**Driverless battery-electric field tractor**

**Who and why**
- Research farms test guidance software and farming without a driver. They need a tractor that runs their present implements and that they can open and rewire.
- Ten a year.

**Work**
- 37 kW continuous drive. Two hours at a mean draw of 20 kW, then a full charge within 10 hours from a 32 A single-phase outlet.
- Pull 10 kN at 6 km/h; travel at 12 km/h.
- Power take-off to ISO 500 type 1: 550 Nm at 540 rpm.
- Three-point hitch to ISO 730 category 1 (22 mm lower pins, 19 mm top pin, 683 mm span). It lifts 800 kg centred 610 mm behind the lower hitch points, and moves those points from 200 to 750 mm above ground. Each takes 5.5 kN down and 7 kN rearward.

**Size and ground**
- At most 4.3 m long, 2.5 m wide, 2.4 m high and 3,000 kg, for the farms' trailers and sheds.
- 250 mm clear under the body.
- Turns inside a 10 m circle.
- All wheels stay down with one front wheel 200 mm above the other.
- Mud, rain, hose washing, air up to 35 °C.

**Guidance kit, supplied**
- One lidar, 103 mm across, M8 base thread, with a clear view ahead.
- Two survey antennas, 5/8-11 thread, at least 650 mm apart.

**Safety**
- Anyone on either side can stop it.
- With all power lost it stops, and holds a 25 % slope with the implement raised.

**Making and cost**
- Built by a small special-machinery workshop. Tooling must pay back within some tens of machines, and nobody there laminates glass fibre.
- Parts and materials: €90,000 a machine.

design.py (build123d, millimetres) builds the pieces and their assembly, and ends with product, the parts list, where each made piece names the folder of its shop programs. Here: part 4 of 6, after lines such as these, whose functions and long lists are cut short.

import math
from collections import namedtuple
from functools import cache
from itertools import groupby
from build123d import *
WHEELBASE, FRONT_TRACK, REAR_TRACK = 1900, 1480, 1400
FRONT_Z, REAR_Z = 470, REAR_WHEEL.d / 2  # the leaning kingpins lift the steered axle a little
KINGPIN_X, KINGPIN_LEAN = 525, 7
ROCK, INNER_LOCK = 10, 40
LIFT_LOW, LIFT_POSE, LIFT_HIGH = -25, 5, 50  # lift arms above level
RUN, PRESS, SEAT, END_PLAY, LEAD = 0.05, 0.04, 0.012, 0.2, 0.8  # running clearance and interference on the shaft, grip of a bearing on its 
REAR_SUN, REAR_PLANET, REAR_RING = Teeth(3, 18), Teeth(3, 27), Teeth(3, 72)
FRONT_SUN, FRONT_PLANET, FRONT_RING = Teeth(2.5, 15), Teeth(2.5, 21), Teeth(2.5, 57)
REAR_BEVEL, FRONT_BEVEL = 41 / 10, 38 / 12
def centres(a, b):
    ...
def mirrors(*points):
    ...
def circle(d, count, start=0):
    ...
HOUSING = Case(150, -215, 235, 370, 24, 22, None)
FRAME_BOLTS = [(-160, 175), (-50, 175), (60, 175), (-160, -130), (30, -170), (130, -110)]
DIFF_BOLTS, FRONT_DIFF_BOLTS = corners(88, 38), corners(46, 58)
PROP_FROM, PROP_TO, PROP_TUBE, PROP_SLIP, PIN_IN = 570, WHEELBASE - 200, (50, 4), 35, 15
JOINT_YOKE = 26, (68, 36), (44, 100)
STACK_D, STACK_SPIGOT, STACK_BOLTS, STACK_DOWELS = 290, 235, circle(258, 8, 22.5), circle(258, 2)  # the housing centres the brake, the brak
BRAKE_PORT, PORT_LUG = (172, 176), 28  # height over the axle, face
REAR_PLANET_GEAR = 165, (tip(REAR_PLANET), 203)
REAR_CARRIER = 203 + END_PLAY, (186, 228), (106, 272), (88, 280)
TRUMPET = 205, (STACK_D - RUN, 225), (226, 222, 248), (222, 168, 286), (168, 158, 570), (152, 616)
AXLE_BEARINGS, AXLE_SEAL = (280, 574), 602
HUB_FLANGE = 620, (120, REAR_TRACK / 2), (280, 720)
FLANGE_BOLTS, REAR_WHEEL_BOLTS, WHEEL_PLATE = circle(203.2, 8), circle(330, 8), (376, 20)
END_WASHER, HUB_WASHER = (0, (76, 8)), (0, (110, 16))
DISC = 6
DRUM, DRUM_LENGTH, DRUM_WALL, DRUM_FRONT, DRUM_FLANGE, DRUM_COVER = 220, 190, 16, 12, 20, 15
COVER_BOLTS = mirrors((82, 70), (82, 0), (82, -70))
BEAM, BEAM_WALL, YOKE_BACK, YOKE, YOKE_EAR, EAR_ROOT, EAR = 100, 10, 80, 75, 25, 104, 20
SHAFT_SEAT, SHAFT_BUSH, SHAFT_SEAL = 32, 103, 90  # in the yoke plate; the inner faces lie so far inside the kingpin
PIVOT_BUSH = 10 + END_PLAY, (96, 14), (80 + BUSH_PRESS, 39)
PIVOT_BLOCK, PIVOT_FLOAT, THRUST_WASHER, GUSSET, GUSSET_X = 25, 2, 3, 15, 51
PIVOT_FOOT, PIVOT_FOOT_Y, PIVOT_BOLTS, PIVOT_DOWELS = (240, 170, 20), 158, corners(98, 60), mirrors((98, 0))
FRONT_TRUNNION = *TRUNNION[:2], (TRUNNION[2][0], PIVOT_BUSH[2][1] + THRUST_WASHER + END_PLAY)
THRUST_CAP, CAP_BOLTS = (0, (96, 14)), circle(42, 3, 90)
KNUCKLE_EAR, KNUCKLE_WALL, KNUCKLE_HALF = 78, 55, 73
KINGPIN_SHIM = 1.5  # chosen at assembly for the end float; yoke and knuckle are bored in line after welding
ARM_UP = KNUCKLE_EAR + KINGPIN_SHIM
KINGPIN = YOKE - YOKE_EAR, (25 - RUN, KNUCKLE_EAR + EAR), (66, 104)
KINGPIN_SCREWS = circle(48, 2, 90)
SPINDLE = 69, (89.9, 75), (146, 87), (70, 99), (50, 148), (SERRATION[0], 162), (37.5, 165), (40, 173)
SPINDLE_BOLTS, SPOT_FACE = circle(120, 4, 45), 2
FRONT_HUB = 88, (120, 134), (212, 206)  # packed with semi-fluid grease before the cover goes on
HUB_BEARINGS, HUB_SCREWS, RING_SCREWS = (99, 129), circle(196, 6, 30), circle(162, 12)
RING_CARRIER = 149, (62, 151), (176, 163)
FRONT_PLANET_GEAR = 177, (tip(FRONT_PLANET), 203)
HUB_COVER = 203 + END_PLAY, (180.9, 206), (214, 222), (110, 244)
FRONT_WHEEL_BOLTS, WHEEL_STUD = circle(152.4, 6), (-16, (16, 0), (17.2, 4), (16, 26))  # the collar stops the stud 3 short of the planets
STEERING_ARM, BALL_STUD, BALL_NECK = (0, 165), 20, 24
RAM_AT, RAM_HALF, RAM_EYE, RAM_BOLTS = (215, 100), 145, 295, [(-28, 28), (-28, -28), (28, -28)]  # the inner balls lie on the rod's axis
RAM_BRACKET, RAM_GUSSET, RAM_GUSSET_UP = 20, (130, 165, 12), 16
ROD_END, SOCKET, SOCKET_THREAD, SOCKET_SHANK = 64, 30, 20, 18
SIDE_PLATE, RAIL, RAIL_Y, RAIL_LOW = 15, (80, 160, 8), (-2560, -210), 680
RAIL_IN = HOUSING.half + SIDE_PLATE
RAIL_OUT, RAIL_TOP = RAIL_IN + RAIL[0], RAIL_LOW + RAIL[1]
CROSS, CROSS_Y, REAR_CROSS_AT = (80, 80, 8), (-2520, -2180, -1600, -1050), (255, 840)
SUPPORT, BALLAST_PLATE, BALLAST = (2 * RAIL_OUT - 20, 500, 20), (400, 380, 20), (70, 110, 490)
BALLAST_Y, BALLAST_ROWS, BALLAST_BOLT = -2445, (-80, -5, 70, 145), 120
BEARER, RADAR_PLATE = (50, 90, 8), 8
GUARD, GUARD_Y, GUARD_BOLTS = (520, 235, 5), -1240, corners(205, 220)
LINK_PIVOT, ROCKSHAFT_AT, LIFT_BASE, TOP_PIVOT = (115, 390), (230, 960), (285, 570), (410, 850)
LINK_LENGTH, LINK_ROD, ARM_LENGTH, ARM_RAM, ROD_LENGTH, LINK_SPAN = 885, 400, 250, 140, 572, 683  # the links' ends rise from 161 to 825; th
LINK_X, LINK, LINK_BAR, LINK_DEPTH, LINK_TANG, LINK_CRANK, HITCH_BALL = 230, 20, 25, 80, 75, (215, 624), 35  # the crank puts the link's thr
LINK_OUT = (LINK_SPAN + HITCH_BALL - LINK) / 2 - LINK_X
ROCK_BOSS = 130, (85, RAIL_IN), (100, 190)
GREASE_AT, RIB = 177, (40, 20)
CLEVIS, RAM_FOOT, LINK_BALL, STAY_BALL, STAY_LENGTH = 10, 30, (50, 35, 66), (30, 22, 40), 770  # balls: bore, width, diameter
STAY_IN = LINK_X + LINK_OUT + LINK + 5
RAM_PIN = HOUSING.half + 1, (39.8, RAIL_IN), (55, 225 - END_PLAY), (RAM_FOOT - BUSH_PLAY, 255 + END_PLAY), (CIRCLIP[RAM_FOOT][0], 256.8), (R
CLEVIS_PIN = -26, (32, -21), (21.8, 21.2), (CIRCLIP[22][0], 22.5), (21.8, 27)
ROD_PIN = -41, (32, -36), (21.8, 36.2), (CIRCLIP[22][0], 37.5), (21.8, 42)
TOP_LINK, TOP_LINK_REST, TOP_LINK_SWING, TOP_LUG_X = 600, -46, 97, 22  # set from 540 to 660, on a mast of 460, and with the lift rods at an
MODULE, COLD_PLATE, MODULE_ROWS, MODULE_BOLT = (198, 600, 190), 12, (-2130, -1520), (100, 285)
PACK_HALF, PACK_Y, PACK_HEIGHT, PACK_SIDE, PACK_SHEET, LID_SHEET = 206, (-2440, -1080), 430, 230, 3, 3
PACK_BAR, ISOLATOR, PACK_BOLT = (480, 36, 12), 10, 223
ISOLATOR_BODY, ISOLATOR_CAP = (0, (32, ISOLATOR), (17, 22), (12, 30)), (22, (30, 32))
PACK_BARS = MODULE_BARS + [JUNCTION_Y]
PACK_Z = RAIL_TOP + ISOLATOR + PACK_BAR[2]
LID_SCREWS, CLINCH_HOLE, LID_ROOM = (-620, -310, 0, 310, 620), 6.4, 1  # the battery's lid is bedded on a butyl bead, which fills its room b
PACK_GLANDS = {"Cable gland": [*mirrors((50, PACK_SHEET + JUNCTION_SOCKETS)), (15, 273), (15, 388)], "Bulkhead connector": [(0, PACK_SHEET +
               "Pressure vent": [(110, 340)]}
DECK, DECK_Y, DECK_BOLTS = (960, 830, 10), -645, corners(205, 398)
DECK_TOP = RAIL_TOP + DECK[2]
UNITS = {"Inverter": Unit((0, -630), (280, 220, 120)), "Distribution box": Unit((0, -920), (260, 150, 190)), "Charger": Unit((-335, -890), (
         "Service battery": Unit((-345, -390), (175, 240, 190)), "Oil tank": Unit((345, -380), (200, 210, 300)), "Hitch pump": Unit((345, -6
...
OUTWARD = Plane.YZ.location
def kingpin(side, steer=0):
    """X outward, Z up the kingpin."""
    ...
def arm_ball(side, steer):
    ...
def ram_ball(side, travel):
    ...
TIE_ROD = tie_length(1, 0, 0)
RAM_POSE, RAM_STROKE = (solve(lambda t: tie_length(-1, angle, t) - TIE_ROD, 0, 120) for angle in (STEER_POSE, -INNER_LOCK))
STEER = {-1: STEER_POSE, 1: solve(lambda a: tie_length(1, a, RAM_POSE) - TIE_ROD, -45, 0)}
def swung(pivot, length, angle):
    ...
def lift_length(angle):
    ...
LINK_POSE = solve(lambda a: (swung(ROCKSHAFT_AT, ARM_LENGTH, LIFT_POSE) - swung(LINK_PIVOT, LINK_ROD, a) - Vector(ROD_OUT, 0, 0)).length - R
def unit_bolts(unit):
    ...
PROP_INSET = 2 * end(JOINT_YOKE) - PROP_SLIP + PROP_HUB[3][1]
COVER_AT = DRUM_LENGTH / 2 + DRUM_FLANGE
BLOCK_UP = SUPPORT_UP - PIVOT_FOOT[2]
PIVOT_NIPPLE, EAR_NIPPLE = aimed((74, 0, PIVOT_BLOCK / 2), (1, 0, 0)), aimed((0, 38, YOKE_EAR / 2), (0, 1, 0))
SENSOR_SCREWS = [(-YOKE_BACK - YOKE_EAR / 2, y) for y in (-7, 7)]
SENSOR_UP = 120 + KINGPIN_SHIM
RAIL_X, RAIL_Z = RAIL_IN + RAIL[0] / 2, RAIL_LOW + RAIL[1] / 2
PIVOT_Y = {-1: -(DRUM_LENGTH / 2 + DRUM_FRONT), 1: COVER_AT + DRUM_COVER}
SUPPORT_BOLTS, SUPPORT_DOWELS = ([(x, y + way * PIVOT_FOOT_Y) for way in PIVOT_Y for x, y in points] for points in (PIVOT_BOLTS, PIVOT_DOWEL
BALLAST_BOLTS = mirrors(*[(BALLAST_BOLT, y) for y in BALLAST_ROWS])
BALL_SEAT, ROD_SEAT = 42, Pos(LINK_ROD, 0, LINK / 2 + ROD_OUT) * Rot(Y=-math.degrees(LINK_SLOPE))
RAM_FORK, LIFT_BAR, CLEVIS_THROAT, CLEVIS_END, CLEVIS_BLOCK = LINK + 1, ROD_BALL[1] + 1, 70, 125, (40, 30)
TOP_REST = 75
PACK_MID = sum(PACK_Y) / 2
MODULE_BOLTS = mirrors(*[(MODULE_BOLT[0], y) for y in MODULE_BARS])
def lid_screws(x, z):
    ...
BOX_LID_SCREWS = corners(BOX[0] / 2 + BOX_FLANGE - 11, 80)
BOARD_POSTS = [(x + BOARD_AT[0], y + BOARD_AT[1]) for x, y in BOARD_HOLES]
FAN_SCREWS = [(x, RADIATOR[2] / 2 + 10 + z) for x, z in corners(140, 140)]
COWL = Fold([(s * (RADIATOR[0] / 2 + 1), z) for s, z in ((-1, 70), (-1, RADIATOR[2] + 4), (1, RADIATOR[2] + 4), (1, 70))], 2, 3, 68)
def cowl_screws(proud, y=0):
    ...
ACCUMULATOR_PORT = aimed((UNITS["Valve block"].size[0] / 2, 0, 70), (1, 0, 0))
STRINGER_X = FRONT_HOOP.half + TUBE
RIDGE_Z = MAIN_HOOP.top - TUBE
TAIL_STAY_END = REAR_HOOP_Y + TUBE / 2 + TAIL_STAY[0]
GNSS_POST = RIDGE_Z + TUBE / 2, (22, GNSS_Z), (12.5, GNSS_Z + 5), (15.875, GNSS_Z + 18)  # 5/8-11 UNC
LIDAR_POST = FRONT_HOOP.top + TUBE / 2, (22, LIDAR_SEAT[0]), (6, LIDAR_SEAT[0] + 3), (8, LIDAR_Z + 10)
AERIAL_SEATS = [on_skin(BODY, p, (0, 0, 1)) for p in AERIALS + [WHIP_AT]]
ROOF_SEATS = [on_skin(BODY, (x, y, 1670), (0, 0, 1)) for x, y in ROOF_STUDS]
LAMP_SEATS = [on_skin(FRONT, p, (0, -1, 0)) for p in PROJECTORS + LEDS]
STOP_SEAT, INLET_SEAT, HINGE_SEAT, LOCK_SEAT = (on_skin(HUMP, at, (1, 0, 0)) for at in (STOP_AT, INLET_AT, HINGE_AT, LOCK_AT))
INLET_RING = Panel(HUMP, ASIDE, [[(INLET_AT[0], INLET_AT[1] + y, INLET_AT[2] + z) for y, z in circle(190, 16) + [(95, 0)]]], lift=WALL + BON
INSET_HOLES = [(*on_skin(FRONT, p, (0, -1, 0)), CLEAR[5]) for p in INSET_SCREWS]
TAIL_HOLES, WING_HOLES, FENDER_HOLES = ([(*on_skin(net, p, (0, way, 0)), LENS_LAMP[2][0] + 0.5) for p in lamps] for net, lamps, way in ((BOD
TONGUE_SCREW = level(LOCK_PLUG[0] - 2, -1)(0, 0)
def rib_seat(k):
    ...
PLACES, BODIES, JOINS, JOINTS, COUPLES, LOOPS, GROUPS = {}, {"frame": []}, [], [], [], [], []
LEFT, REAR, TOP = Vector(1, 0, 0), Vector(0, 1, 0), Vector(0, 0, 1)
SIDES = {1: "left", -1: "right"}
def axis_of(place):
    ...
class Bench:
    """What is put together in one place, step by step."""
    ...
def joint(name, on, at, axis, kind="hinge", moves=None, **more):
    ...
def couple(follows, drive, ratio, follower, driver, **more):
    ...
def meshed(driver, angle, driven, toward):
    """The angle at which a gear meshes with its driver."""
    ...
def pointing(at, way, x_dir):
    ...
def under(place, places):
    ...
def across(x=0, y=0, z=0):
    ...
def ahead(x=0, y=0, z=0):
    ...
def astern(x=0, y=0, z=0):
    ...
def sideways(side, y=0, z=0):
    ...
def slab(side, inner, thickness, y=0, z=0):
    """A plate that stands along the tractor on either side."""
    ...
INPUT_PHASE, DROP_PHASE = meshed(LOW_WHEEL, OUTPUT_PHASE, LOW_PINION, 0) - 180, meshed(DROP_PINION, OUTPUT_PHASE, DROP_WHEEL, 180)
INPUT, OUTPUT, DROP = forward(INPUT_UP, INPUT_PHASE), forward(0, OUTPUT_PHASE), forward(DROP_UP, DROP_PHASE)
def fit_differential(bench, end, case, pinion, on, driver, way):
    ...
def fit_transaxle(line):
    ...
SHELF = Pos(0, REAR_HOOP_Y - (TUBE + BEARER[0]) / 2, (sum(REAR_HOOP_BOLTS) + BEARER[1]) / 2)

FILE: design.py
def fit_frame(line):
    frame = Bench("frame weldment")
    rails = [frame.put("Rail left", ahead(RAIL_X, 0, RAIL_Z))]
    members = [frame.put("Front crossmember", across(0, CROSS_Y[0], RAIL_TOP - CROSS[1] / 2), TOP, weld=rails)]
    members += frame.put("Crossmember", [across(0, y, RAIL_TOP - CROSS[1] / 2) for y in CROSS_Y[1:]], TOP, weld=rails)
    rails.append(frame.put("Rail right", ahead(-RAIL_X, 0, RAIL_Z), -LEFT, weld=members))
    frame.put("Axle support", Pos(0, -WHEELBASE, RAIL_LOW - SUPPORT[2]), -TOP, weld=rails)
    tray = frame.put("Ballast plate", Pos(0, BALLAST_Y, RAIL_LOW - BALLAST_PLATE[2]), -TOP, weld=rails)
    frame.put("Radar plate", ahead(0, BALLAST_Y - BALLAST_PLATE[1] / 2), -REAR, weld=tray)
    frame.put("Main bearer", across(0, MAIN_HOOP_Y - (TUBE + BEARER[0]) / 2, RAIL_LOW - BEARER[1] / 2), -TOP, weld=rails)
    plates = [frame.put("Side plate", slab(s, HOUSING.half, SIDE_PLATE), -s * LEFT, weld=rail) for s, rail in zip(SIDES, rails)]
    cross = frame.put("Rear crossmember", across(0, *REAR_CROSS_AT), REAR, 100, weld=plates)
    beam = frame.put("Rear bearer", across(0, REAR_HOOP_Y - (TUBE + BEARER[0]) / 2, sum(REAR_HOOP_BOLTS) / 2), TOP, weld=plates)
    frame.put("Chiller shelf", SHELF, TOP, weld=beam)
    lugs = frame.put("Top link lug", [slab(s, TOP_LUG_X, SIDE_PLATE, *TOP_PIVOT) for s in SIDES], REAR, weld=cross)
    frame.put("Top link rest", [across(-TOP_LUG_X, *TOP_PIVOT) * Rot(Z=TOP_LINK_REST + a) * Pos(TOP_REST, off) for a, off in ((0, -20), (TOP_LINK_SWING, 20))], TOP, weld=lugs)
    for side, plate in zip(SIDES, plates):
        for piece, at in (("Rockshaft boss", ROCKSHAFT_AT), ("Link pin", LINK_PIVOT), ("Ram pin", LIFT_BASE)):
            frame.put(piece, sideways(side, *at), side * LEFT, weld=plate)
        along = Vector(0, *ROCKSHAFT_AT) - Vector(0, *LIFT_BASE)
        frame.put("Side plate rib", pointing((side * RAIL_IN, *LIFT_BASE), along.cross(side * LEFT), along) * Pos(Z=-RIB[1] / 2), side * LEFT, weld=plate)
    line.take(frame, TOP, 520)
    for side in SIDES:
        line.screw("Bolt M16x40", [aimed((side * RAIL_IN, y, REAR_Z + up), side * LEFT) for y, up in FRAME_BOLTS])
    line.put("Ballast block", [across(0, BALLAST_Y + y, RAIL_LOW - BALLAST_PLATE[2] - BALLAST[1] / 2) for y in BALLAST_ROWS], -TOP)
    line.screw("Bolt M16x130", under(Pos(Y=BALLAST_Y), spots(level(RAIL_LOW - BALLAST_PLATE[2] - BALLAST[1], -1), BALLAST_BOLTS)))


def fit_planets(bench, end, place, side, sun, planet, ring, needle, seat, carrier):
    """Three planets, each on its needle bearing and headed pin."""
    wheel, out, first = bench.body, axis_of(place), len(PLACES.get(f"{end} planet", [])) + 1
    for k, at in enumerate(circle(2 * centres(sun, planet), 3)):
        body, station = f"{end.lower()} planet {SIDES[side]} {k + 1}", place * Pos(*at)
        pack = Bench(body, body)
        gear = pack.put(f"{end} planet", station * Rot(Z=meshed(sun, 0, planet, 120 * k)))
        pack.put(needle, station * Pos(Z=seat), out, press=gear)
        pack.put(f"{end} planet pin", station, -out, body=wheel, press=carrier)
        bench.take(pack, -out)
        joint(body, wheel, (station * Pos(Z=seat + 10)).position, out * side)
        couple(body, wheel, -ring.count / planet.count, gear, f"{end} ring gear-{first // 3 + 1}", planet=True)
    return f"{end} planet-{first}"


def fit_wheel(line, end, centre, disc, side, body):
    wheel = Bench(body + " and tyre", body)
    rim = wheel.put(f"{end} rim", centre)
    wheel.put(f"{end} wheel disc", disc, axis_of(centre), 250, weld=rim)
    wheel.put(f"{end} tyre", centre * Rot(Y=90 + 90 * side), axis_of(centre), 330)  # levered over the flange and held on its seats by air; the valve is left out
    line.take(wheel, axis_of(centre), 300)


def fit_final_drive(line, side):
    place, out, wheel, sun = sideways(side, 0, REAR_Z), side * LEFT, f"rear wheel {SIDES[side]}", f"rear side gear {SIDES[side]}"
    joint(wheel, "frame", (side * AXLE_BEARINGS[1], 0, REAR_Z), LEFT)
    line.put("Dowel 10x60", under(place, spots(level(HOUSING.half - 20), STACK_DOWELS)), out, press="Centre housing-1")
    line.unit([("Brake case", place, "frame"), ("Brake disc pack", place, sun)], out, 220)
    line.screw("Hose union", [place * Pos(0, *BRAKE_PORT)], 12)
    pinion = line.put("Rear sun shaft", place, out, 200, sun)
    line.put("Rear ring gear", place, out, 200)
    drive = Bench(f"trumpet {SIDES[side]}", wheel)
    trumpet = drive.put("Trumpet", place, body="frame")
    axle = Bench(f"axle shaft {SIDES[side]}", wheel)
    bar = axle.put("Axle shaft", place)
    JOINS.append([axle.bearing("30214", place * Pos(Z=AXLE_BEARINGS[1]), -out, bar, None, wheel, travel=430)[1], trumpet, "press"])
    drive.take(axle, out, 440)
    drive.put("Seal 90x125", place * Pos(Z=AXLE_SEAL), out, 90, "frame", press=trumpet)
    drive.bearing("30214", place * Pos(Z=AXLE_BEARINGS[0]), -out, bar, trumpet, wheel, travel=110)
    drive.put("Bearing shim", place * Pos(Z=REAR_CARRIER[1][1]), -out, 10)  # chosen so that the end screw, done up tight, sets the taper bearings
    cage = Bench(f"rear carrier {SIDES[side]}", wheel)
    carrier, inner, outer = cage.put("Rear carrier", place), place * level(REAR_CARRIER[1][1], -1)(0, 0), place * Pos(Z=end(HUB_FLANGE))
    cage.put("End washer", inner, -out)
    gear = fit_planets(cage, "Rear", place, side, REAR_SUN, REAR_PLANET, REAR_RING, "Needle bearing HK3038", REAR_PLANET_GEAR[0], carrier)
    drive.take(cage, -out)
    drive.put("Wheel plate", place * Pos(Z=HUB_FLANGE[1][1] - WHEEL_PLATE[1]), out)
    drive.put("Hub flange", place, out, 110, press=bar)
    drive.screw("Bolt M16x40", under(place, spots(level(end(HUB_FLANGE)), FLANGE_BOLTS)))
    drive.put("Hub washer", outer, out)
    drive.screw("Bolt M16x35", [inner * Pos(Z=end(END_WASHER))])
    drive.screw("Bolt M24x55", [outer * Pos(Z=end(HUB_WASHER))])
    line.take(drive, out, 200)
    for seat in under(place, spots(level(TRUMPET[1][1]), STACK_BOLTS)):
        line.screw("Bolt M14x100", [seat])
    ratio = 1 + REAR_RING.count / REAR_SUN.count
    if side > 0:
        couple(sun, wheel, ratio, pinion, gear, planet=True)
        couple("rear cage", sun, 1, "Rear differential cage-1", "Rear side gear-1", unit=True)
    else:
        couple(sun, "rear cage", 1, "Rear side gear-2", "Rear differential cage-1", unit=True)
        couple(wheel, sun, 1 / ratio, gear, pinion, planet=True)


def hub_place(side):
    return kingpin(side, STEER[side]) * Rot(Y=KINGPIN_LEAN) * OUTWARD


def fit_front_hub(axle, side):
    pivot, place, name = kingpin(side, STEER[side]), hub_place(side), SIDES[side]
    out, knuckle, wheel, sun, half = axis_of(place), f"knuckle {name}", f"front wheel {name}", f"front sun {name}", f"front side gear {name}"
    inner = sideways(side, -WHEELBASE, FRONT_Z)
    axle.put("Half shaft", inner, side * LEFT, 550, half)
    star, bell = axle.unit([("CV joint star", inner * Pos(Z=KINGPIN_X), half), ("CV joint bell", place, sun)], side * LEFT)
    fork = Bench(knuckle, knuckle)
    wall = fork.put("Knuckle wall", place * Pos(Z=KNUCKLE_WALL + EAR) * Rot(Y=180))
    fork.put("Steering arm", pivot * (Pos(Z=ARM_UP) if side > 0 else Pos(Z=ARM_UP + EAR) * Rot(X=180)), -out, weld=wall)
    fork.put("Knuckle ear", pivot * Pos(Z=-KNUCKLE_EAR - EAR), -out, weld=wall)
    spindle = fork.put("Spindle", place, out)
    fork.put("Needle bearing HK2524", place * Pos(Z=SPINDLE[0]), -out, press=spindle)
    fork.screw("Cap screw M12x30", under(place, spots(level(KNUCKLE_WALL + SPOT_FACE, -1), SPINDLE_BOLTS)))
    axle.take(fork, Plane(pivot).x_dir, 120)
    axle.put("Kingpin shim", pivot * Pos(Z=KNUCKLE_EAR), -Plane(pivot).x_dir, 70, knuckle)
    for flip in (Pos(Z=KINGPIN_SHIM), Rot(X=180)):
        axle.put("Kingpin", pivot * flip, axis_of(pivot * flip), 60, knuckle)
        axle.screw("Cap screw M8x20", under(pivot * flip, spots(level(end(KINGPIN)), KINGPIN_SCREWS)), body=knuckle)
    drum = Bench(f"front hub {name}", wheel)
    hub = drum.put("Front hub", place)
    for z, way in zip(HUB_BEARINGS, (-out, out)):
        drum.bearing("32010", place * Pos(Z=z), way, spindle, hub, knuckle, wheel)
    drum.put("Seal 70x95", place * Pos(Z=FRONT_HUB[0]), -out, press=hub)
    axle.take(drum, out, 100)
    annulus = Bench(f"front ring {name}", knuckle)
    annulus.put("Front ring gear", place)
    annulus.put("Ring carrier", place, -out)
    annulus.screw("Cap screw M6x16", under(place, spots(level(RING_CARRIER[1][1] + 6.5, -1), RING_SCREWS)))
    axle.take(annulus, out)
    axle.put("Lock nut KM8", place * Pos(Z=end(RING_CARRIER)), out, 50, knuckle)
    pinion = axle.put("Front sun shaft", place, out, 180, sun)
    joint(f"steer {name}", "front axle", pivot.position, axis_of(pivot), moves=knuckle)
    joint(wheel, knuckle, (place * Pos(Z=HUB_BEARINGS[1])).position, out * side)
    joint(sun, knuckle, (place * Pos(Z=SPINDLE[0] + 13)).position, out * side)
    lid = Bench(f"front carrier {name}", wheel)
    cover = lid.put("Hub cover", place)
    lid.screw("Wheel stud M16x42", under(place, spots(level(HUB_COVER[2][1]), FRONT_WHEEL_BOLTS)))
    gear = fit_planets(lid, "Front", place, side, FRONT_SUN, FRONT_PLANET, FRONT_RING, "Needle bearing HK2526", FRONT_PLANET_GEAR[0], cover)
    axle.take(lid, out)
    axle.screw("Cap screw M8x25", under(place, spots(level(HUB_COVER[2][1] - 9), HUB_SCREWS)), body=wheel)
    couple(half, "front cage", 1, f"Front side gear-{len(PLACES['Half shaft'])}", "Front differential cage-1", unit=True)
    couple(sun, half, 1, bell, star, unit=True)
    couple(wheel, sun, 1 / (1 + FRONT_RING.count / FRONT_SUN.count), gear, pinion, planet=True)


def fit_steering(axle):
    ram = AXLE * across(0, *RAM_AT)
    axle.unit([("Steering barrel", ram, "front axle"), ("Steering rod", ram * Pos(Z=RAM_POSE), "steering rod")], [TOP * 8, REAR * 130])
    for side in SIDES:
        axle.screw("Cap screw M10x35", under(ram, spots(level(side * (RAM_HALF + RAM_BRACKET), side), RAM_BOLTS)))
    joint("steering", "front axle", ram.position, LEFT, "slide", "steering rod", range=[-RAM_STROKE - RAM_POSE, RAM_STROKE - RAM_POSE])
    pushed = ["Steering rod-1"]  # the rod is steered away from each tie rod, then run back onto its socket
    for side, name in reversed(SIDES.items()):
        inner, outer, tie = ram_ball(side, RAM_POSE), arm_ball(side, STEER[side]), Bench(f"tie rod {name}", f"tie rod {name}")
        along = (outer.position - inner.position).normalized()
        upright, middle = along.cross(TOP.cross(along)), aimed((inner.position + outer.position) / 2, along)
        tie.put("Tie rod", middle)
        for way in (-1, 1):
            tie.put("Nut M16", middle * level(way * (TIE_ROD / 2 - ROD_END), -way)(0, 0), along * way, 50)
        tie.unit([("Axial joint ball", aimed(inner.position, along), None), ("Axial joint socket", aimed(inner.position, side * LEFT), "steering rod")], -along, 30)
        tie.unit([("Rod end", pointing(outer.position, upright, -along), None), ("Rod end ball", outer, f"knuckle {name}")], along, 30)
        axle.take(tie, axis_of(outer), 60)
        axle.steps[-1]["aside"] = {copy: list(-side * (SOCKET_SHANK + 5) * LEFT) for copy in pushed}
        pushed += [copy for step in tie.steps for copy in step["put"]]
        joint(tie.body, "steering rod", inner.position, along, "ball", range={"tilt": [-30, 30], "lean": [-30, 30], "turn": [-3, 3]})
        LOOPS.append({"between": [tie.body, f"knuckle {name}"], "at": list(outer.position), "axis": list(axis_of(outer)), "type": "ball"})
    for side, name in SIDES.items():
        below = arm_ball(side, STEER[side]) * level(-BALL_NECK - EAR, -1)(0, 0)
        axle.screw("Washer M16", [below], 25, f"knuckle {name}")
        axle.screw("Nut M16", [below * Pos(Z=3)], 25, f"knuckle {name}")


def fit_front_axle(line):
    axle = Bench("front axle", "front axle")
    joint("axle rock", "frame", AXLE.position, REAR, moves="front axle", range=[-ROCK, ROCK], holds_by="load")
    drum = axle.put("Axle drum", AXLE * ahead())
    front = axle.put("Drum front", AXLE * ahead(0, -DRUM_LENGTH / 2), -REAR, weld=drum)
    pivots = {-1: AXLE * ahead(0, PIVOT_Y[-1]), 1: AXLE * astern(0, PIVOT_Y[1])}
    axle.put("Front trunnion", pivots[-1], -REAR, weld=front)
    axle.put("Drum flange", AXLE * astern(0, DRUM_LENGTH / 2), REAR, weld=drum)
    ears, plates = [], {}
    for side in SIDES:
        arm, post = axle.put("Beam arm", sideways(side, -WHEELBASE, FRONT_Z), side * LEFT, weld=drum), kingpin(side)
        axle.put("Rock stop", AXLE * Rot(Z=90 - 90 * side) * ahead(0, EAR / 2), TOP, weld=arm)
        bracket = axle.put("Ram bracket", AXLE * slab(side, RAM_HALF, RAM_BRACKET), REAR, weld=arm)
        corner = AXLE * Pos(side * (RAM_HALF + RAM_BRACKET), BEAM / 2, RAM_GUSSET_UP + RAM_GUSSET[2] * (side < 0))
        axle.put("Ram gusset", corner * Rot(Y=90 - 90 * side), REAR, weld=[arm, bracket])
        plates[side] = axle.put("Yoke plate", post * across(-YOKE_BACK - YOKE_EAR), side * LEFT, weld=arm)
        ears += [(post * flip, axle.put("Yoke ear", post * flip * Pos(Z=YOKE - YOKE_EAR), side * LEFT, weld=plates[side])) for flip in (Rot(), Rot(X=180))]
    for post, ear in ears:
        axle.put("Kingpin bush", post, axis_of(post), 30, press=ear)
        axle.screw("Grease nipple", [post * Pos(Z=YOKE - YOKE_EAR) * EAR_NIPPLE], 10)
    for side, plate in plates.items():
        for piece, inside in (("Half shaft bush", SHAFT_BUSH), ("Seal 25x32", SHAFT_SEAL)):
            axle.put(piece, sideways(side, -WHEELBASE, FRONT_Z) * Pos(Z=KINGPIN_X - inside), side * LEFT, 160, press=plate)
    carrier, cover = Bench("front differential", "front axle"), AXLE * astern(0, COVER_AT)
    carrier.put("Trunnion", pivots[1], REAR, weld=carrier.put("Drum cover", cover))
    pinion = AXLE * pointing((0, 0, 0), REAR, TOP) * Rot(Z=-DROP_PHASE)
    fit_differential(carrier, "Front", AXLE * astern(), pinion, "front axle", "propeller shaft", -REAR)
    carrier.screw("Cap screw M10x25", under(cover, spots(level(DRUM_COVER), FRONT_DIFF_BOLTS)))
    axle.take(carrier, REAR, 220)
    axle.screw("Cap screw M10x30", under(cover, spots(level(DRUM_COVER), COVER_BOLTS)))
    couple("front cage", "propeller shaft", -1 / FRONT_BEVEL, "Front differential cage-1", "Front bevel pinion-1", unit=True)
    for side in SIDES:
        fit_front_hub(axle, side)
    axle.put("Sensor magnet", kingpin(1, STEER[1]) * Pos(Z=end(KINGPIN) + KINGPIN_SHIM), axis_of(kingpin(1)), 20, "knuckle left", glue="Kingpin-1")
    axle.put("Sensor bracket", kingpin(1), TOP)
    axle.screw("Cap screw M5x12", under(kingpin(1), spots(level(YOKE + TAB), SENSOR_SCREWS)))
    axle.put("Angle sensor", kingpin(1) * Pos(Z=SENSOR_UP), axis_of(kingpin(1)))
    axle.screw("Cap screw M5x12", under(kingpin(1), spots(level(SENSOR_UP + 7), mirrors((20, 0)))))
    for way, pivot in pivots.items():
        hanger = Bench(f"pivot block {'front' if way < 0 else 'rear'}")
        seat = pivot * Pos(Z=PIVOT_FLOAT * (way > 0))
        foot = hanger.put("Pivot foot", AXLE * Pos(0, way * PIVOT_FOOT_Y, BLOCK_UP))
        web = hanger.put("Pivot block", seat * Pos(Z=PIVOT_BUSH[1][1]), -TOP, weld=foot)
        if way < 0:
            hanger.put("Pivot gusset", [AXLE * slab(s, GUSSET_X, GUSSET, PIVOT_Y[way] - end(PIVOT_BUSH)) for s in SIDES], -REAR, weld=[foot, web])
        hanger.put("Pivot bush", seat * Rot(Z=-90), -way * REAR, press=web)
        hanger.screw("Grease nipple", [PLACES["Pivot block"][-1] * PIVOT_NIPPLE], 10)
        axle.take(hanger, way * REAR, 110)
    cap = pivots[-1] * Pos(Z=end(FRONT_TRUNNION))
    axle.put("Thrust washer", pivots[-1] * Pos(Z=end(PIVOT_BUSH)), -REAR, 100, "frame")
    axle.put("Thrust cap", cap, -REAR, 100)
    axle.screw("Bolt M12x40", under(cap, spots(level(end(THRUST_CAP)), CAP_BOLTS)))
    fit_steering(axle)
    prop, reach, joints = Bench("propeller shaft", "propeller shaft"), end(JOINT_YOKE), []
    tube, crosses = prop.put("Propeller tube", DROP * Pos(Z=PROP_FROM + PROP_INSET)), [DROP * Pos(Z=PROP_FROM + reach), DROP * level(PROP_TO - reach, -1)(0, 0)]
    for cross in crosses:
        prop.put("Propeller hub", cross * Pos(Z=reach - PROP_SLIP) * Rot(Z=90), -axis_of(cross), weld=tube)
    for cross in crosses:
        yokes = cross * Rot(Z=90), cross * Rot(X=180)
        joints.append(list(zip(yokes, prop.unit([("Universal joint yoke", yoke, None) for yoke in yokes] + [("Universal joint cross", cross, None)], -axis_of(cross)))))

    def pin(bench, place, yoke):
        bench.put("Spring pin 6x44", place * aimed((-JOINT_YOKE[2][0] / 2, 0, reach - PIN_IN), LEFT), Plane(place).x_dir, 50, prop.body, press=yoke)

    pin(prop, *joints[0][0])
    line.take(prop, -REAR)
    line.take(axle, -REAR)
    line.put("Dowel 10x40", under(Pos(Y=-WHEELBASE), spots(level(RAIL_LOW, -1), SUPPORT_DOWELS)), TOP, 45, press="Axle support-1")
    line.screw("Bolt M16x40", under(Pos(Y=-WHEELBASE), spots(level(RAIL_LOW), SUPPORT_BOLTS)))
    for _, outer in joints:
        pin(line, *outer)
    line.put("Belly guard", Pos(0, GUARD_Y, RAIL_LOW), -TOP, 260)
    line.screw("Cap screw M8x16", under(Pos(Y=GUARD_Y), spots(level(RAIL_LOW - GUARD[2], -1), GUARD_BOLTS)))


def weld_in_ball(bench, bar, seat, pin, body):
    JOINS.append([bench.unit([("Rod ball ring", seat, None), ("Rod ball", aimed(seat.position, pin), body)], axis_of(seat))[0], bar, "weld"])


def pinned(line, point, way, body, piece="Rod pin", table=ROD_PIN):
    place = pointing(point, way, TOP.cross(way))
    line.put(piece, place, -way, end(table) - table[0], body)
    line.put("Circlip 22", place * Pos(Z=table[2][1]), way, 15, body)


def fit_hitch(line):
    for side in SIDES:
        line.put("Rockshaft bush", sideways(side, *ROCKSHAFT_AT), side * LEFT, press=f"Rockshaft boss-{1 + (side < 0)}")
        line.screw("Grease nipple", [Pos(side * GREASE_AT, *ROCKSHAFT_AT) * Pos(Z=ROCK_BOSS[2][0] / 2)], 10)
    line.put("Rockshaft", across(0, *ROCKSHAFT_AT) * Rot(Z=LIFT_POSE), LEFT, 460, "rockshaft")
    joint("hitch", "frame", (0, *ROCKSHAFT_AT), LEFT, moves="rockshaft", range=[LIFT_LOW - LIFT_POSE, LIFT_HIGH - LIFT_POSE])
    eye, push, hang, base = swung(ROCKSHAFT_AT, ARM_LENGTH, LIFT_POSE), swung(ROCKSHAFT_AT, ARM_RAM, LIFT_POSE), swung(LINK_PIVOT, LINK_ROD, LINK_POSE), Vector(0, *LIFT_BASE)
    for side, name in SIDES.items():
        out, mid, top = side * LEFT, side * (LINK_X + LINK / 2) * LEFT, sideways(side, *ROCKSHAFT_AT)
        root = pointing((side * LINK_X, *LINK_PIVOT), out, hang - Vector(0, *LINK_PIVOT))
        rod, upper, lower = Bench(f"lift rod {name}", f"lift rod {name}"), eye + mid, (root * ROD_SEAT).position
        rise = (upper - lower).normalized()
        pin = side * Plane(root * ROD_SEAT).x_dir.cross(rise).normalized()  # the rod turns on its balls until its lower clevis lies along the link
        line.put("Rockshaft spacer", top, out, body="rockshaft")
        arm, lever = Bench(f"lift arm {name}", "rockshaft"), slab(side, LINK_X, LINK, *ROCKSHAFT_AT) * Rot(Z=LIFT_POSE)
        weld_in_ball(arm, arm.put("Lift arm", lever), lever * Pos(ARM_LENGTH, 0, LINK / 2), pin, rod.body)
        line.take(arm, out)
        line.put("End washer", top * Pos(Z=LINK_X + LINK), out, body="rockshaft")
        line.screw("Bolt M16x35", [top * Pos(Z=LINK_X + LINK + end(END_WASHER))], body="rockshaft")
        link = Bench(f"lower link {name}", f"lower link {name}")
        bar, pivot, stay = link.put("Lower link", root), root * Pos(Z=LINK / 2), root * Pos(Z=STAY_IN + STAY_BALL[1] / 2 - LINK_X)
        link.put("Ball end", pivot * Pos(LINK_LENGTH, 0, LINK_OUT), out, weld=bar)
        weld_in_ball(link, bar, root * ROD_SEAT, pin, rod.body)
        link.put("Stabiliser pin", root * Pos(STAY_LENGTH, 0, -LINK_X), out, weld=bar)
        JOINS.append([link.unit([("Link eye", pivot, None), ("Link eye ball", pivot, "frame")], -Plane(root).x_dir)[0], bar, "weld"])
        line.take(link, out, 190)
        line.put("Link sleeve", sideways(side, *LINK_PIVOT), out, 150)
        far, strut = stay * Pos(X=STAY_LENGTH), f"stabiliser {name}"
        line.unit([("Stabiliser tube", stay, strut), ("Stabiliser bar", far, strut), ("Stabiliser ball", stay, "frame")], out, 40)
        for seat, body in ((stay, "frame"), (far, link.body)):
            line.put("Circlip 30", seat * Pos(Z=STAY_BALL[1] / 2 + END_PLAY), out, 15, body)
        line.unit([("Lift barrel", pointing(base + mid, push - base, LEFT), f"lift barrel {name}"), ("Lift piston", pointing(push + mid, push - base, LEFT), f"lift piston {name}")], out, 60)
        line.steps[-1]["turn"] = {"at": list(base), "axis": list(LEFT), "angle": -35}
        line.put("Circlip 30", sideways(side, *LIFT_BASE) * Pos(Z=RAM_PIN[3][1]), out, 15)
        pinned(line, push + mid, out, f"lift piston {name}", "Clevis pin", CLEVIS_PIN)
        rod.put("Lift rod", pointing((upper + lower) / 2, -rise, pin))
        for which, a, b in (("upper", upper, lower), ("lower", lower, upper)):
            clevis, seat = Bench(f"{which} clevis {name}", rod.body), pointing(a, b - a, pin) * Pos(Z=CLEVIS_END)
            nut = clevis.put("Clevis block", seat * Pos(Z=-CLEVIS_BLOCK[0] / 2) * Rot(X=90))
            for way in (pin, -pin):
                clevis.put("Clevis cheek", pointing(a + way * LIFT_BAR / 2, way, b - a), way, weld=nut)
            rod.put("Nut M16", seat, -axis_of(seat))
            rod.take(clevis, -axis_of(seat))
        line.take(rod, [side * rise.cross(pin) * 65, rise * 75, REAR * 100 + TOP * 30])
        pinned(line, upper, pin, rod.body)
        pinned(line, lower, pin, rod.body)
        joint(link.body, "frame", Vector(0, *LINK_PIVOT) + mid, LEFT)
        joint(strut, "frame", stay.position, LEFT)
        joint(rod.body, "rockshaft", upper, LEFT)
        joint(f"lift barrel {name}", "frame", base + mid, LEFT)
        joint(f"lift piston {name}", f"lift barrel {name}", (base + push) / 2 + mid, (push - base).normalized(), "slide", range=[lift_length(a) - lift_length(LIFT_POSE) for a in (LIFT_LOW, LIFT_HIGH)])
        LOOPS.append({"between": [rod.body, link.body], "at": list(lower), "axis": list(LEFT)})
        LOOPS.append({"between": [strut, link.body], "at": list(far.position), "axis": list(LEFT)})
        LOOPS.append({"between": [f"lift piston {name}", "rockshaft"], "at": list(push + mid), "axis": list(LEFT)})
    pivot = Vector(0, *TOP_PIVOT)
    line.put("Top link", pointing(pivot, swung((0, 0), 1, TOP_LINK_REST), LEFT), swung((0, 0), 1, TOP_LINK_REST + TOP_LINK_SWING / 2), 140, "top link")
    line.put("Top link pin", across(0, *TOP_PIVOT), -LEFT, 95)
    line.put("Nut M16", across(TOP_LUG_X + SIDE_PLATE, *TOP_PIVOT), LEFT, 25)
    joint("top link", "frame", pivot, LEFT, range=[0, TOP_LINK_SWING], holds_by="hand")  # unhitched, it lies on its lower rest


def fit_unit(bench, piece, unit, place, screw="Cap screw M8x16"):
    bench.put(piece, place * Pos(*unit.at), axis_of(place))
    bench.screw(screw, under(place * Pos(*unit.at), spots(level(FOOT), unit_bolts(unit))))


def fit_glands(bench, piece, wall, points):
    seats = under(wall, spots(level(0), points))
    bench.put(piece, seats, axis_of(wall), 20)
    bench.put("Gland nut M25", [seat * Rot(X=180) for seat in seats], -axis_of(wall), 15)

def fit_electrics(line):
    fit_unit(line, "Radar", RADAR, ahead(0, BALLAST_Y - BALLAST_PLATE[1] / 2 - RADAR_PLATE), "Cap screw M6x16")
    fit_unit(line, "Coolant pump", COOLANT_PUMP, Pos(Z=RAIL_LOW))
    core = Pos(0, RADIATOR_Y, RAIL_TOP)
    line.put("Radiator", core, TOP)
    line.screw("Cap screw M8x20", under(core, spots(level(FOOT), mirrors((RADIATOR_BOLT, RADIATOR_FOOT)))))
    line.put("Radiator baffle", core * astern(0, RADIATOR[1] / 2), TOP, 480)
    line.put("Fan", core * astern(0, RADIATOR[1] / 2 + BAFFLE[2], RADIATOR[2] / 2 + 10), REAR)
    for x, z in FAN_SCREWS:
        line.screw("Cap screw M6x16", [core * aimed((x, RADIATOR[1] / 2 + BAFFLE[2] + 4, z), REAR)])
    line.put("Radiator cowl", core * Pos(Y=-COWL_AHEAD), TOP, 300)
    for seat in under(core, cowl_screws(COWL.thickness)):
        line.screw("Cap screw M6x12", [seat])
    fit_unit(line, "Fuse box", FUSE_BOX, astern(0, MAIN_HOOP_Y - TUBE / 2))

    line.put("Deck", Pos(0, DECK_Y, RAIL_TOP), TOP)
    line.screw("Cap screw M8x20", under(Pos(Y=DECK_Y), spots(level(DECK_TOP), DECK_BOLTS)))
    pack, floor = Bench("battery"), Pos(0, PACK_MID, PACK_Z)
    case = pack.put("Battery case", floor)
    for seat in under(floor, lid_screws(PACK_HALF - PACK_SHEET, PACK_SIDE)):
        pack.put("Clinch nut M5", seat * Rot(X=180), -axis_of(seat), 10, press=case)
    pack.put("Battery bar", [Pos(0, y, PACK_Z - PACK_BAR[2]) for y in PACK_BARS], -TOP, weld=case)
    back = astern(0, PACK_Y[1], PACK_Z)
    for piece, wall in (("Battery front", ahead(0, PACK_Y[0], PACK_Z)), ("Battery back", back)):
        pack.put(piece, wall, axis_of(wall), weld=case)
    for piece, points in PACK_GLANDS.items():
        fit_glands(pack, piece, back, points)
    fit_unit(pack, "Battery junction unit", JUNCTION, Pos(Z=PACK_Z + PACK_SHEET), "Cap screw M8x20")
    z = PACK_Z + PACK_SHEET
    for _ in range(2):
        pack.put("Cold plate", [Pos(0, y, z) for y in MODULE_ROWS], TOP, 450)
        pack.put("Battery module", [Pos(s * MODULE_BOLT[0], y, z + COLD_PLATE) * Rot(Z=90 - 90 * s) for y in MODULE_ROWS for s in SIDES], TOP, 450)
        z += COLD_PLATE + MODULE[2]
    pack.screw("Tie bolt M8x430", spots(level(z + 12), MODULE_BOLTS))
    pack.put("Nut M8", spots(level(z), MODULE_BOLTS), TOP, 40)
    pack.put("Battery lid", floor * Pos(Z=PACK_HEIGHT), TOP, 260)
    screws = under(floor, lid_screws(PACK_HALF + LID_SHEET, PACK_SIDE))
    pack.screw("Cap screw M5x8", screws[: len(LID_SCREWS)])
    pack.screw("Cap screw M5x8", screws[len(LID_SCREWS) :])
    seats = mirrors(*[(PACK_BOLT, y) for y in PACK_BARS])
    line.put("Isolator", spots(level(RAIL_TOP), seats), TOP)
    line.take(pack, TOP, 400)
    line.put("Isolator cap", spots(level(RAIL_TOP), seats), TOP, 20)
    line.screw("Cap screw M8x40", spots(level(RAIL_TOP + end(ISOLATOR_CAP)), seats))

    line.screw("Earth stud M8x40", [Pos(*EARTH_STUD, RAIL_TOP + 41)])
    line.screw("Nut M8", [Pos(*EARTH_STUD, DECK_TOP)], 40)
    for piece, unit in UNITS.items():
        fit_unit(line, piece, unit, Pos(Z=DECK_TOP))
    line.screw("Accumulator", [Pos(*UNITS["Valve block"].at, DECK_TOP) * ACCUMULATOR_PORT], 20)
    fit_unit(line, "Battery chiller", CHILLER, SHELF * Pos(Z=CHILLER_SHELF[2]))
    box, base = Bench("control box"), Pos(*BOX_AT, DECK_TOP)
    tray, walls = box.put("Control tray", base), [base * ahead(0, -BOX[1] / 2, BOX[2] / 2), base * astern(0, BOX[1] / 2, BOX[2] / 2)]
    box.put("Clinch nut M5", under(base, spots(level(BOX[2] - BOX_SHEET, -1), BOX_LID_SCREWS)), -TOP, 10, press=tray)
    box.put("Standoff M3x12", under(base, spots(level(0), BOARD_POSTS)), -TOP, 15, press=tray)
    for wall in walls:
        box.put("Control box end", wall, axis_of(wall), weld=tray)
    for wall in walls:
        fit_glands(box, "Bulkhead connector", wall, [(x, 0) for x in BOX_GLANDS])
    line.take(box, TOP)
    line.screw("Cap screw M8x12", under(base, spots(level(BOX_SHEET), BOX_BOLTS)))
    fit_unit(line, "Guidance computer", COMPUTER, base * Pos(Z=BOX_SHEET), "Cap screw M6x20")
    line.put("Control board", base * Pos(*BOARD_AT, BOX_SHEET + STANDOFF), TOP, 100)
    line.screw("Cap screw M3x6", under(base, spots(level(BOX_SHEET + STANDOFF + BOARD[2]), BOARD_POSTS)))
    line.put("Lid spacer", under(base, spots(level(BOX[2]), BOX_LID_SCREWS)), TOP)
    lid = Bench("control box lid")
    lid.put("Lid gasket", base * Pos(Z=BOX[2] + GASKET - FOAM), -TOP, glue=lid.put("Control box lid", base * Pos(Z=BOX[2] + GASKET)))
    line.take(lid, TOP)
    line.screw("Cap screw M5x16", under(base, spots(level(BOX[2] + GASKET + BOX_LID), BOX_LID_SCREWS)))


# Each panel is bonded to rubber feet, and comes off with them when the inner nuts of their studs (10 Nm) are undone
FEET = {}


def handed(point, side):
    return Vector(side * point.X, point.Y, point.Z)


def stud(bench, panel, ball, out, way, near, far):
    """A swivel foot on its stud, which two nuts clamp through what lies from near to far behind the ball."""
    length = min(n for n in STUD_LENGTHS if n >= far + 9)
    mount, shank = Bench(f"mount {len(PLACES.get('Mount foot', [])) + 1}"), aimed(ball, way)
    FEET.setdefault(panel, []).append(mount.unit([("Mount foot", aimed(ball, out), None), (f"Mount stud {length}", shank, None)])[0])
    mount.put("Nut M8", shank * Pos(Z=-near), -way, length)
    bench.take(mount, way, length - near + 5)
    bench.put("Nut M8", shank * level(-far, -1)(0, 0), -way, length - far + 2)


def prop_up(bench, panel, net, at, way, side=1, depth=WALL, through=TUBE):
    """Sets a stud through the tube at this point (on the left side) against the inside of a panel."""
    at = aim = Vector(at)
    for _ in range(4):
        face, out = on_skin(net, aim, way)
        ball = face - out * (depth + PAD_HEIGHT - 0.1)
        reach = (ball - at).dot(way)
        aim = face + at + way * reach - ball
    stud(bench, panel, handed(at + way * reach, side), handed(out, side), handed(way, side), reach - through / 2, reach + through / 2)


WING_TAB_Y, FENDER_TAB_Y = WING_RAIL_Y[0] - TAB / 2, FENDER_RAIL_Y[1] + TAB / 2


def tab_place(side, y):
    return (ahead if side > 0 else astern)(y=y + side * TAB / 2)


def fit_display(bench):
    prop_up(bench, "Display", HUMP, (MAIN_HOOP.half, MAIN_HOOP_Y, DISPLAY_STUDS[0]), LEFT, -1, DISPLAY_DEPTH)
    first = PLACES["Mount foot"][-1]
    out = axis_of(first)
    for y, z in ((MAIN_HOOP_Y, DISPLAY_STUDS[1]), (DISPLAY_STAY_STUD, FLANK_STAY[1])):
        at = Vector(-MAIN_HOOP.half, y, z)
        reach = (at - first.position).dot(out) / out.X
        stud(bench, "Display", at - LEFT * reach, out, -LEFT, reach - TUBE / 2, reach + TUBE / 2)
    bench.put("Display", pointing(first.position + out * PAD_HEIGHT, out, TOP.cross(out)), -LEFT, glue=FEET["Display"])


def fit_hoops(line):
    fore, back = Bench("front cage"), Bench("rear cage")
    hoops = fore.put("Front hoop", [Pos(Y=NOSE_HOOP_Y), Pos(Y=BONNET_HOOP_Y)])
    rear = back.put("Rear hoop", Pos(Y=REAR_HOOP_Y))
    ridge = back.put("Ridge tube", astern(z=RIDGE_Z), TOP, weld=rear)
    main = back.put("Main hoop", Pos(Y=MAIN_HOOP_Y), TOP, weld=ridge)
    for side in SIDES:
        out = side * LEFT
        stringer = fore.put("Stringer", astern(side * STRINGER_X, 0, STRINGER_Z), out, weld=hoops)
        fore.put("Wing arm", [sideways(side, y, STRINGER_Z) for y in WING_ARMS], out, weld=stringer)
        arm = back.put("Fender arm", sideways(side, REAR_HOOP_Y, FENDER_RAIL_Z), out, weld=rear)
        rail = back.put("Fender rail", astern(side * FENDER_RAIL_X, 0, FENDER_RAIL_Z), out, weld=arm)
        back.put("Fender outrigger", sideways(side, FENDER_OUTRIGGER[1], FENDER_RAIL_Z), out, weld=rail)
        back.put("Fender tab", tab_place(side, FENDER_TAB_Y), REAR, weld=rail)
        back.put("Flank stay", astern(side * MAIN_HOOP.half, 0, FLANK_STAY[1]), REAR, weld=main)
        stay = back.put("Tail stay", astern(side * REAR_HOOP.half, 0, TAIL_STAY[1]), REAR, weld=rear)
        back.put("Stud tab", astern(side * REAR_HOOP.half, TAIL_STAY_END, TAIL_STAY[1]), REAR, weld=stay)
        fore.put("Shell stay", astern(side * SHELL_STAY[0], 0, FRONT_HOOP.top), REAR, weld=hoops[1])
        back.put("Button stay", [astern(side * (MAIN_HOOP.half - TUBE), 0, z) for z in BUTTON_STAYS], -out, weld=main)
        arm = back.put("Waist arm", sideways(side, REAR_HOOP_Y, WAIST_RAIL[1]), out, weld=rear)
        rail = back.put("Waist rail", astern(side * WAIST_RAIL[0], 0, WAIST_RAIL[1]), out, weld=[main, arm])
        back.put("Waist tab", [slab(side, WAIST_RAIL[0] + TUBE / 2, TAB, y, WAIST_RAIL[1]) for y in WAIST_STUDS], out, weld=rail)
        back.put("Service plate", sideways(side, *SERVICE_AT) * Pos(Z=MAIN_HOOP.half - SERVICE_PLATE[2] / 2) * Rot(Z=90), REAR, weld=main)
    for piece, plate in zip(("Service disconnect", "Filling manifold"), PLACES["Service plate"]):
        fit_unit(back, piece, SERVICE, plate * Pos(Z=SERVICE_PLATE[2]))
    fore.put("Lidar post", Pos(Y=NOSE_HOOP_Y), TOP)
    fore.screw("Cap screw M8x20", [level(LIDAR_POST[0] - TUBE_WALL, -1)(0, NOSE_HOOP_Y)], 50)
    back.put("Antenna post", [Pos(Y=y) for y in GNSS_Y], TOP)
    back.screw("Cap screw M8x20", [level(GNSS_POST[0] - TUBE_WALL, -1)(0, y) for y in GNSS_Y], 50)
    for side, name in SIDES.items():
        for z in NOSE_STUDS:
            prop_up(fore, "Nose", FRONT, (FRONT_HOOP.half, NOSE_HOOP_Y, z), -REAR, side)
        for at in [(STRINGER_X, y, STRINGER_Z) for y in CHEEK_STUDS] + [(FRONT_HOOP.half, BONNET_HOOP_Y, CHEEK_LOW_STUD)]:
            prop_up(fore, f"Cheek {name}", WELL, at, LEFT, side)
        for y in (NOSE_HOOP_Y, BONNET_HOOP_Y):
            prop_up(fore, "Bonnet", BODY, (BONNET_STUD, y, FRONT_HOOP.top), TOP, side)
        for at in [(MAIN_HOOP.half, MAIN_HOOP_Y, z) for z in FLANK_STUDS] + [(MAIN_HOOP.half, FLANK_STAY_STUD, FLANK_STAY[1])] + [(MAIN_HOOP.half - TUBE, BUTTON_STUD, z) for z in BUTTON_STAYS]:
            prop_up(back, f"Flank {name}", HUMP, at, LEFT, side)
        for y, size in ((MAIN_HOOP_Y, MAIN_HOOP), (REAR_HOOP_Y, REAR_HOOP)):
            prop_up(back, "Upper shell", BODY, (SHELL_STUD, y, size.top), TOP, side, CROWN_WALL)
        for y in SHOULDER_STUDS:
            prop_up(back, "Upper shell", BODY, (WAIST_RAIL[0], y, WAIST_RAIL[1]), TOP, side, CROWN_WALL)
        prop_up(fore, "Upper shell", BODY, (*SHELL_STAY, FRONT_HOOP.top), TOP, side, CROWN_WALL)
        for at in [(FENDER_RAIL_X, y) for y in FENDER_STUDS] + [FENDER_OUTRIGGER]:
            prop_up(back, f"Rear fender {name}", FENDER, (*at, FENDER_RAIL_Z), TOP, side)
        for x, z in FENDER_TAB_HOLES:
            prop_up(back, f"Fender lamp carrier {name}", FENDER_BAND, (x, FENDER_TAB_Y, z), REAR, side, through=TAB)
        for down in TAB_HOLES:
            prop_up(back, "Tail cover", BODY, (REAR_HOOP.half, TAIL_STAY_END + TAB / 2, TAIL_STAY[1] - down), REAR, side, through=TAB)
    fit_display(back)
    line.take(fore, TOP, 650)
    line.take(back, TOP, 750)
    for side in SIDES:
        line.screw("Cap screw M8x12", [aimed((side * (RAIL_OUT + TUBE_WALL), y, z), side * LEFT) for y in (NOSE_HOOP_Y, BONNET_HOOP_Y) for z in FRONT_HOOP_BOLTS], 42)
    for size, y, heights in ((MAIN_HOOP, MAIN_HOOP_Y, MAIN_HOOP_BOLTS), (REAR_HOOP, REAR_HOOP_Y, REAR_HOOP_BOLTS)):
        line.screw("Cap screw M8x12", [aimed((s * size.half, y - TUBE / 2 + TUBE_WALL, z), REAR) for s in SIDES for z in heights], 42)


def hang(bench, piece, panel, side=1, travel=120, first=False, way=None, **joins):
    """A panel goes on along its pull, unless another way is given."""
    place = panel.frame.location if side > 0 else opposite(panel.frame)
    if piece in FEET:
        joins["glue"] = FEET[piece]
    return bench.put(piece, place, None if first else (way or axis_of(place)).normalized(), travel, **joins)


def fit_lit_panel(line, piece, panel, lenses, holes, side=1):
    """Lamps shine from behind through holes in the panel into its lenses."""
    bench = Bench(piece.lower())
    carrier = hang(bench, piece, panel, side, first=True)
    for name, lens in lenses:
        hang(bench, name, lens, side, glue=carrier)
    for at, out, _ in holes:
        sag = max((at - on_skin(panel.net, (aimed(at, out) * Pos(*p)).position, out)[0]).dot(out) for p in circle(LENS_LAMP[1][0], 12))
        bench.put("Lens lamp", aimed(handed(at - out * (WALL + sag + BOND / 2), side), handed(out, side)), -handed(out, side), 10, glue=carrier)
    line.take(bench, handed(panel.frame.z_dir, side), 120)


def fit_hatch(bench, flank, side):
    """A flap on a friction hinge, with a key lock whose tongue turns behind the flank."""
    name = SIDES[side]
    hinge, lock = (pointing(handed(at, side), handed(out, side), handed(out.cross(TOP), side)) for at, out in (HINGE_SEAT, LOCK_SEAT))
    flap, key = Bench(f"hatch {name}", f"hatch {name}"), f"hatch lock {name}"
    hatch = hang(flap, f"Hatch {name}", HATCH, side, first=True)
    flap.unit([("Lock barrel", lock, None), ("Lock plug", lock, key)], axis_of(lock), 30)
    flap.put("Ring nut M22", lock * level(0, -1)(0, 0), -axis_of(lock), 30)
    flap.put("Lock tongue", lock, -axis_of(lock), 20, key)
    flap.screw("Cap screw M3x6", [lock * TONGUE_SCREW], body=key)
    bench.take(flap, [axis_of(lock) * 0.1, -Plane(lock).x_dir * 10 + axis_of(lock), axis_of(lock) * 30])
    base, leaf = bench.unit([("Hinge base", hinge, None), ("Hinge leaf", hinge, flap.body)], axis_of(hinge), 20)
    JOINS.extend([[base, flank, "glue"], [leaf, hatch, "glue"]])
    joint(flap.body, "frame", (hinge * Pos(HINGE_PIN[0], 0, HINGE_PIN[1])).position, -Plane(hinge).y_dir, range=[0, HATCH_SWING], holds_by=[base, leaf], after={key: 180})
    joint(key, flap.body, lock.position, axis_of(lock), holds_by="hand")


def fit_body(line):
    fit_lit_panel(line, "Tail cover", TAIL, [("Work lamp lens", WORK_LENS), ("Tail lamp lens", TAIL_LENS)], TAIL_HOLES)
    for side, name in SIDES.items():
        hang(line, f"Cheek {name}", CHEEK, side, 200)
        rail = Bench(f"wing rail {name}")
        tube = rail.put("Wing rail", astern(side * WING_RAIL_X, 0, WING_RAIL_Z))
        rail.put("Wing tab", tab_place(side, WING_TAB_Y), -REAR, weld=tube)
        rail.put("Wing outrigger", sideways(side, WING_OUTRIGGER[1], WING_RAIL_Z), side * LEFT, weld=tube)
        for at in [(WING_RAIL_X, y) for y in WING_STUDS] + [WING_OUTRIGGER]:
            prop_up(rail, f"Front wing {name}", WING, (*at, WING_RAIL_Z), TOP, side)
        for x, z in WING_TAB_HOLES:
            prop_up(rail, f"Wing lamp carrier {name}", WING_BAND, (x, WING_TAB_Y, z), -REAR, side, through=TAB)
        line.take(rail, TOP)
        crossings = [(side * WING_RAIL_X, y) for y in WING_ARMS]
        line.screw("Cap screw M8x16", spots(level(STRINGER_Z + TUBE / 2 - TUBE_WALL, -1), crossings), 45)
        line.screw("Nut M8", spots(level(STRINGER_Z + TUBE / 2 + TUBE_WALL), crossings), 30)
        hang(line, f"Rear fender {name}", REAR_FENDER, side, 300, way=Vector(side, -0.05, 0.05))
        for y in WAIST_STUDS:
            prop_up(line, f"Flank {name}", HUMP, (WAIST_RAIL[0] + (TUBE + TAB) / 2, y, WAIST_RAIL[1] - TAB_HOLES[0]), LEFT, side, through=TAB)
            line.steps[-1]["travel"] = WAIST_RAIL[0] / 2
    for side, name in SIDES.items():
        door = Bench(f"flank {name}")
        flank = hang(door, f"Flank {name}", FLANK, side, first=True)
        fit_hatch(door, flank, side)
        if side < 0:
            for piece, panel in (("Screen glass", SCREEN), ("Screen bezel", BEZEL), ("Inlet ring", INLET_RING)):
                hang(door, piece, panel, side, glue=flank)
            seat = aimed(*(handed(v, side) for v in INLET_SEAT))
            door.put("Charging inlet", seat * Pos(Z=-INLET_DEPTH), axis_of(seat), 90, glue="Inlet ring-1")
        seat = aimed(*(handed(v, side) for v in STOP_SEAT))
        door.put("Stop button", seat * Pos(Z=BOND), axis_of(seat), glue=flank)
        door.put("Ring nut M22", seat * level(-WALL - 0.3, -1)(0, 0), -axis_of(seat), 30)
        line.take(door, side * LEFT)

    face = Bench("nose")
    nose = hang(face, "Nose", NOSE, first=True)
    for piece, panel in (("Shield", SHIELD), ("Inset panel", INSET), ("Radar cover", RADAR_COVER)):
        hang(face, piece, panel, glue=nose)
    for at, out, _ in INSET_HOLES:
        face.screw("Button screw M5x16", [aimed(at + out * INSET.lift, out)])
        face.screw("Nut M5", [aimed(at - out * (WALL + 0.05), -out)], 15)
    for side, name in SIDES.items():
        lens = hang(face, f"Headlamp lens {name}", HEADLAMP, side, glue=nose)
        for k, (at, out) in enumerate(LAMP_SEATS):
            face.put("Projector lamp" if k < len(PROJECTORS) else "LED lamp", aimed(handed(at + out * BOND, side), handed(out, side)), handed(out, side), 30, glue=lens)
    line.take(face, -REAR, 300)
    for side, name in SIDES.items():
        for kind, carrier, lens, holes in (("Wing", WING_CARRIER, WING_LENS, WING_HOLES), ("Fender", FENDER_CARRIER, FENDER_LENS, FENDER_HOLES)):
            fit_lit_panel(line, f"{kind} lamp carrier {name}", carrier, [(f"{kind} lens {name}", lens)], holes, side)
        hang(line, f"Front wing {name}", FRONT_WING, side, way=Vector(side, -0.5, 1))
    hang(line, "Bonnet", BONNET)

    hump = Bench("hump")
    shell = hang(hump, "Upper shell", UPPER_SHELL, first=True)
    for side, name in SIDES.items():
        hang(hump, f"Badge plinth {name}", BADGE, side, glue=shell)
        for k in range(3):
            hang(hump, f"Gill lens {'ABC'[k]} {name}", GILL_LENSES[k], side, glue=shell)
            hang(hump, f"Brow rib {'ABC'[k]} {name}", rib_seat(k), side, glue=shell)
    for k, (at, out) in enumerate(AERIAL_SEATS):
        seat = aimed(at, out)
        rod = ("Aerial", Rot()) if k < len(AERIALS) else ("Whip aerial", Rot(Y=WHIP_LEAN))
        hump.unit([("Aerial base", seat, None), (rod[0], Pos((seat * Pos(Z=PAD_HEIGHT)).position) * rod[1], None)], out, 30)
        hump.put("Nut M10", seat * level(-CROWN_WALL - 0.2, -1)(0, 0), -out, 20)
    for at, way in ROOF_SEATS:
        roof, out = on_skin(ROOF_PANEL.net, at, way)
        reach = (roof - at).dot(way) - (PAD_HEIGHT - 0.1) / out.dot(way)
        stud(hump, "Roof panel", at + way * reach, out, way, reach - 0.05, reach + CROWN_WALL + 0.05)
    hang(hump, "Roof panel", ROOF_PANEL)
    line.take(hump, TOP, 460)
    line.put("Lidar seat", Pos(Y=NOSE_HOOP_Y), TOP)
    line.put("Lidar", Pos(0, NOSE_HOOP_Y, LIDAR_Z), TOP)
    line.put("Satellite antenna", [Pos(0, y, GNSS_Z) for y in GNSS_Y], TOP)


def lay_out():
    line = Bench()
    fit_transaxle(line)
    fit_frame(line)
    for side in SIDES:
        fit_final_drive(line, side)
    fit_front_axle(line)
    fit_hitch(line)
    fit_electrics(line)
    fit_hoops(line)
    fit_body(line)
    for side, name in SIDES.items():
        rear, front = sideways(side, 0, REAR_Z) * Pos(Z=REAR_TRACK / 2), hub_place(side) * Pos(Z=HUB_COVER[2][1])
        fit_wheel(line, "Rear", rear, rear, side, f"rear wheel {name}")
        line.screw("Bolt M16x25", under(rear, spots(level(DISC), REAR_WHEEL_BOLTS)), body=f"rear wheel {name}")
        fit_wheel(line, "Front", hub_place(side) * Pos(Z=FRONT_TRACK / 2 - KINGPIN_X), front * level(DISC, -1)(0, 0), side, f"front wheel {name}")
        line.screw("Nut M16", under(front, spots(level(DISC), FRONT_WHEEL_BOLTS)), 25, body=f"front wheel {name}")
    return GROUPS + line.steps
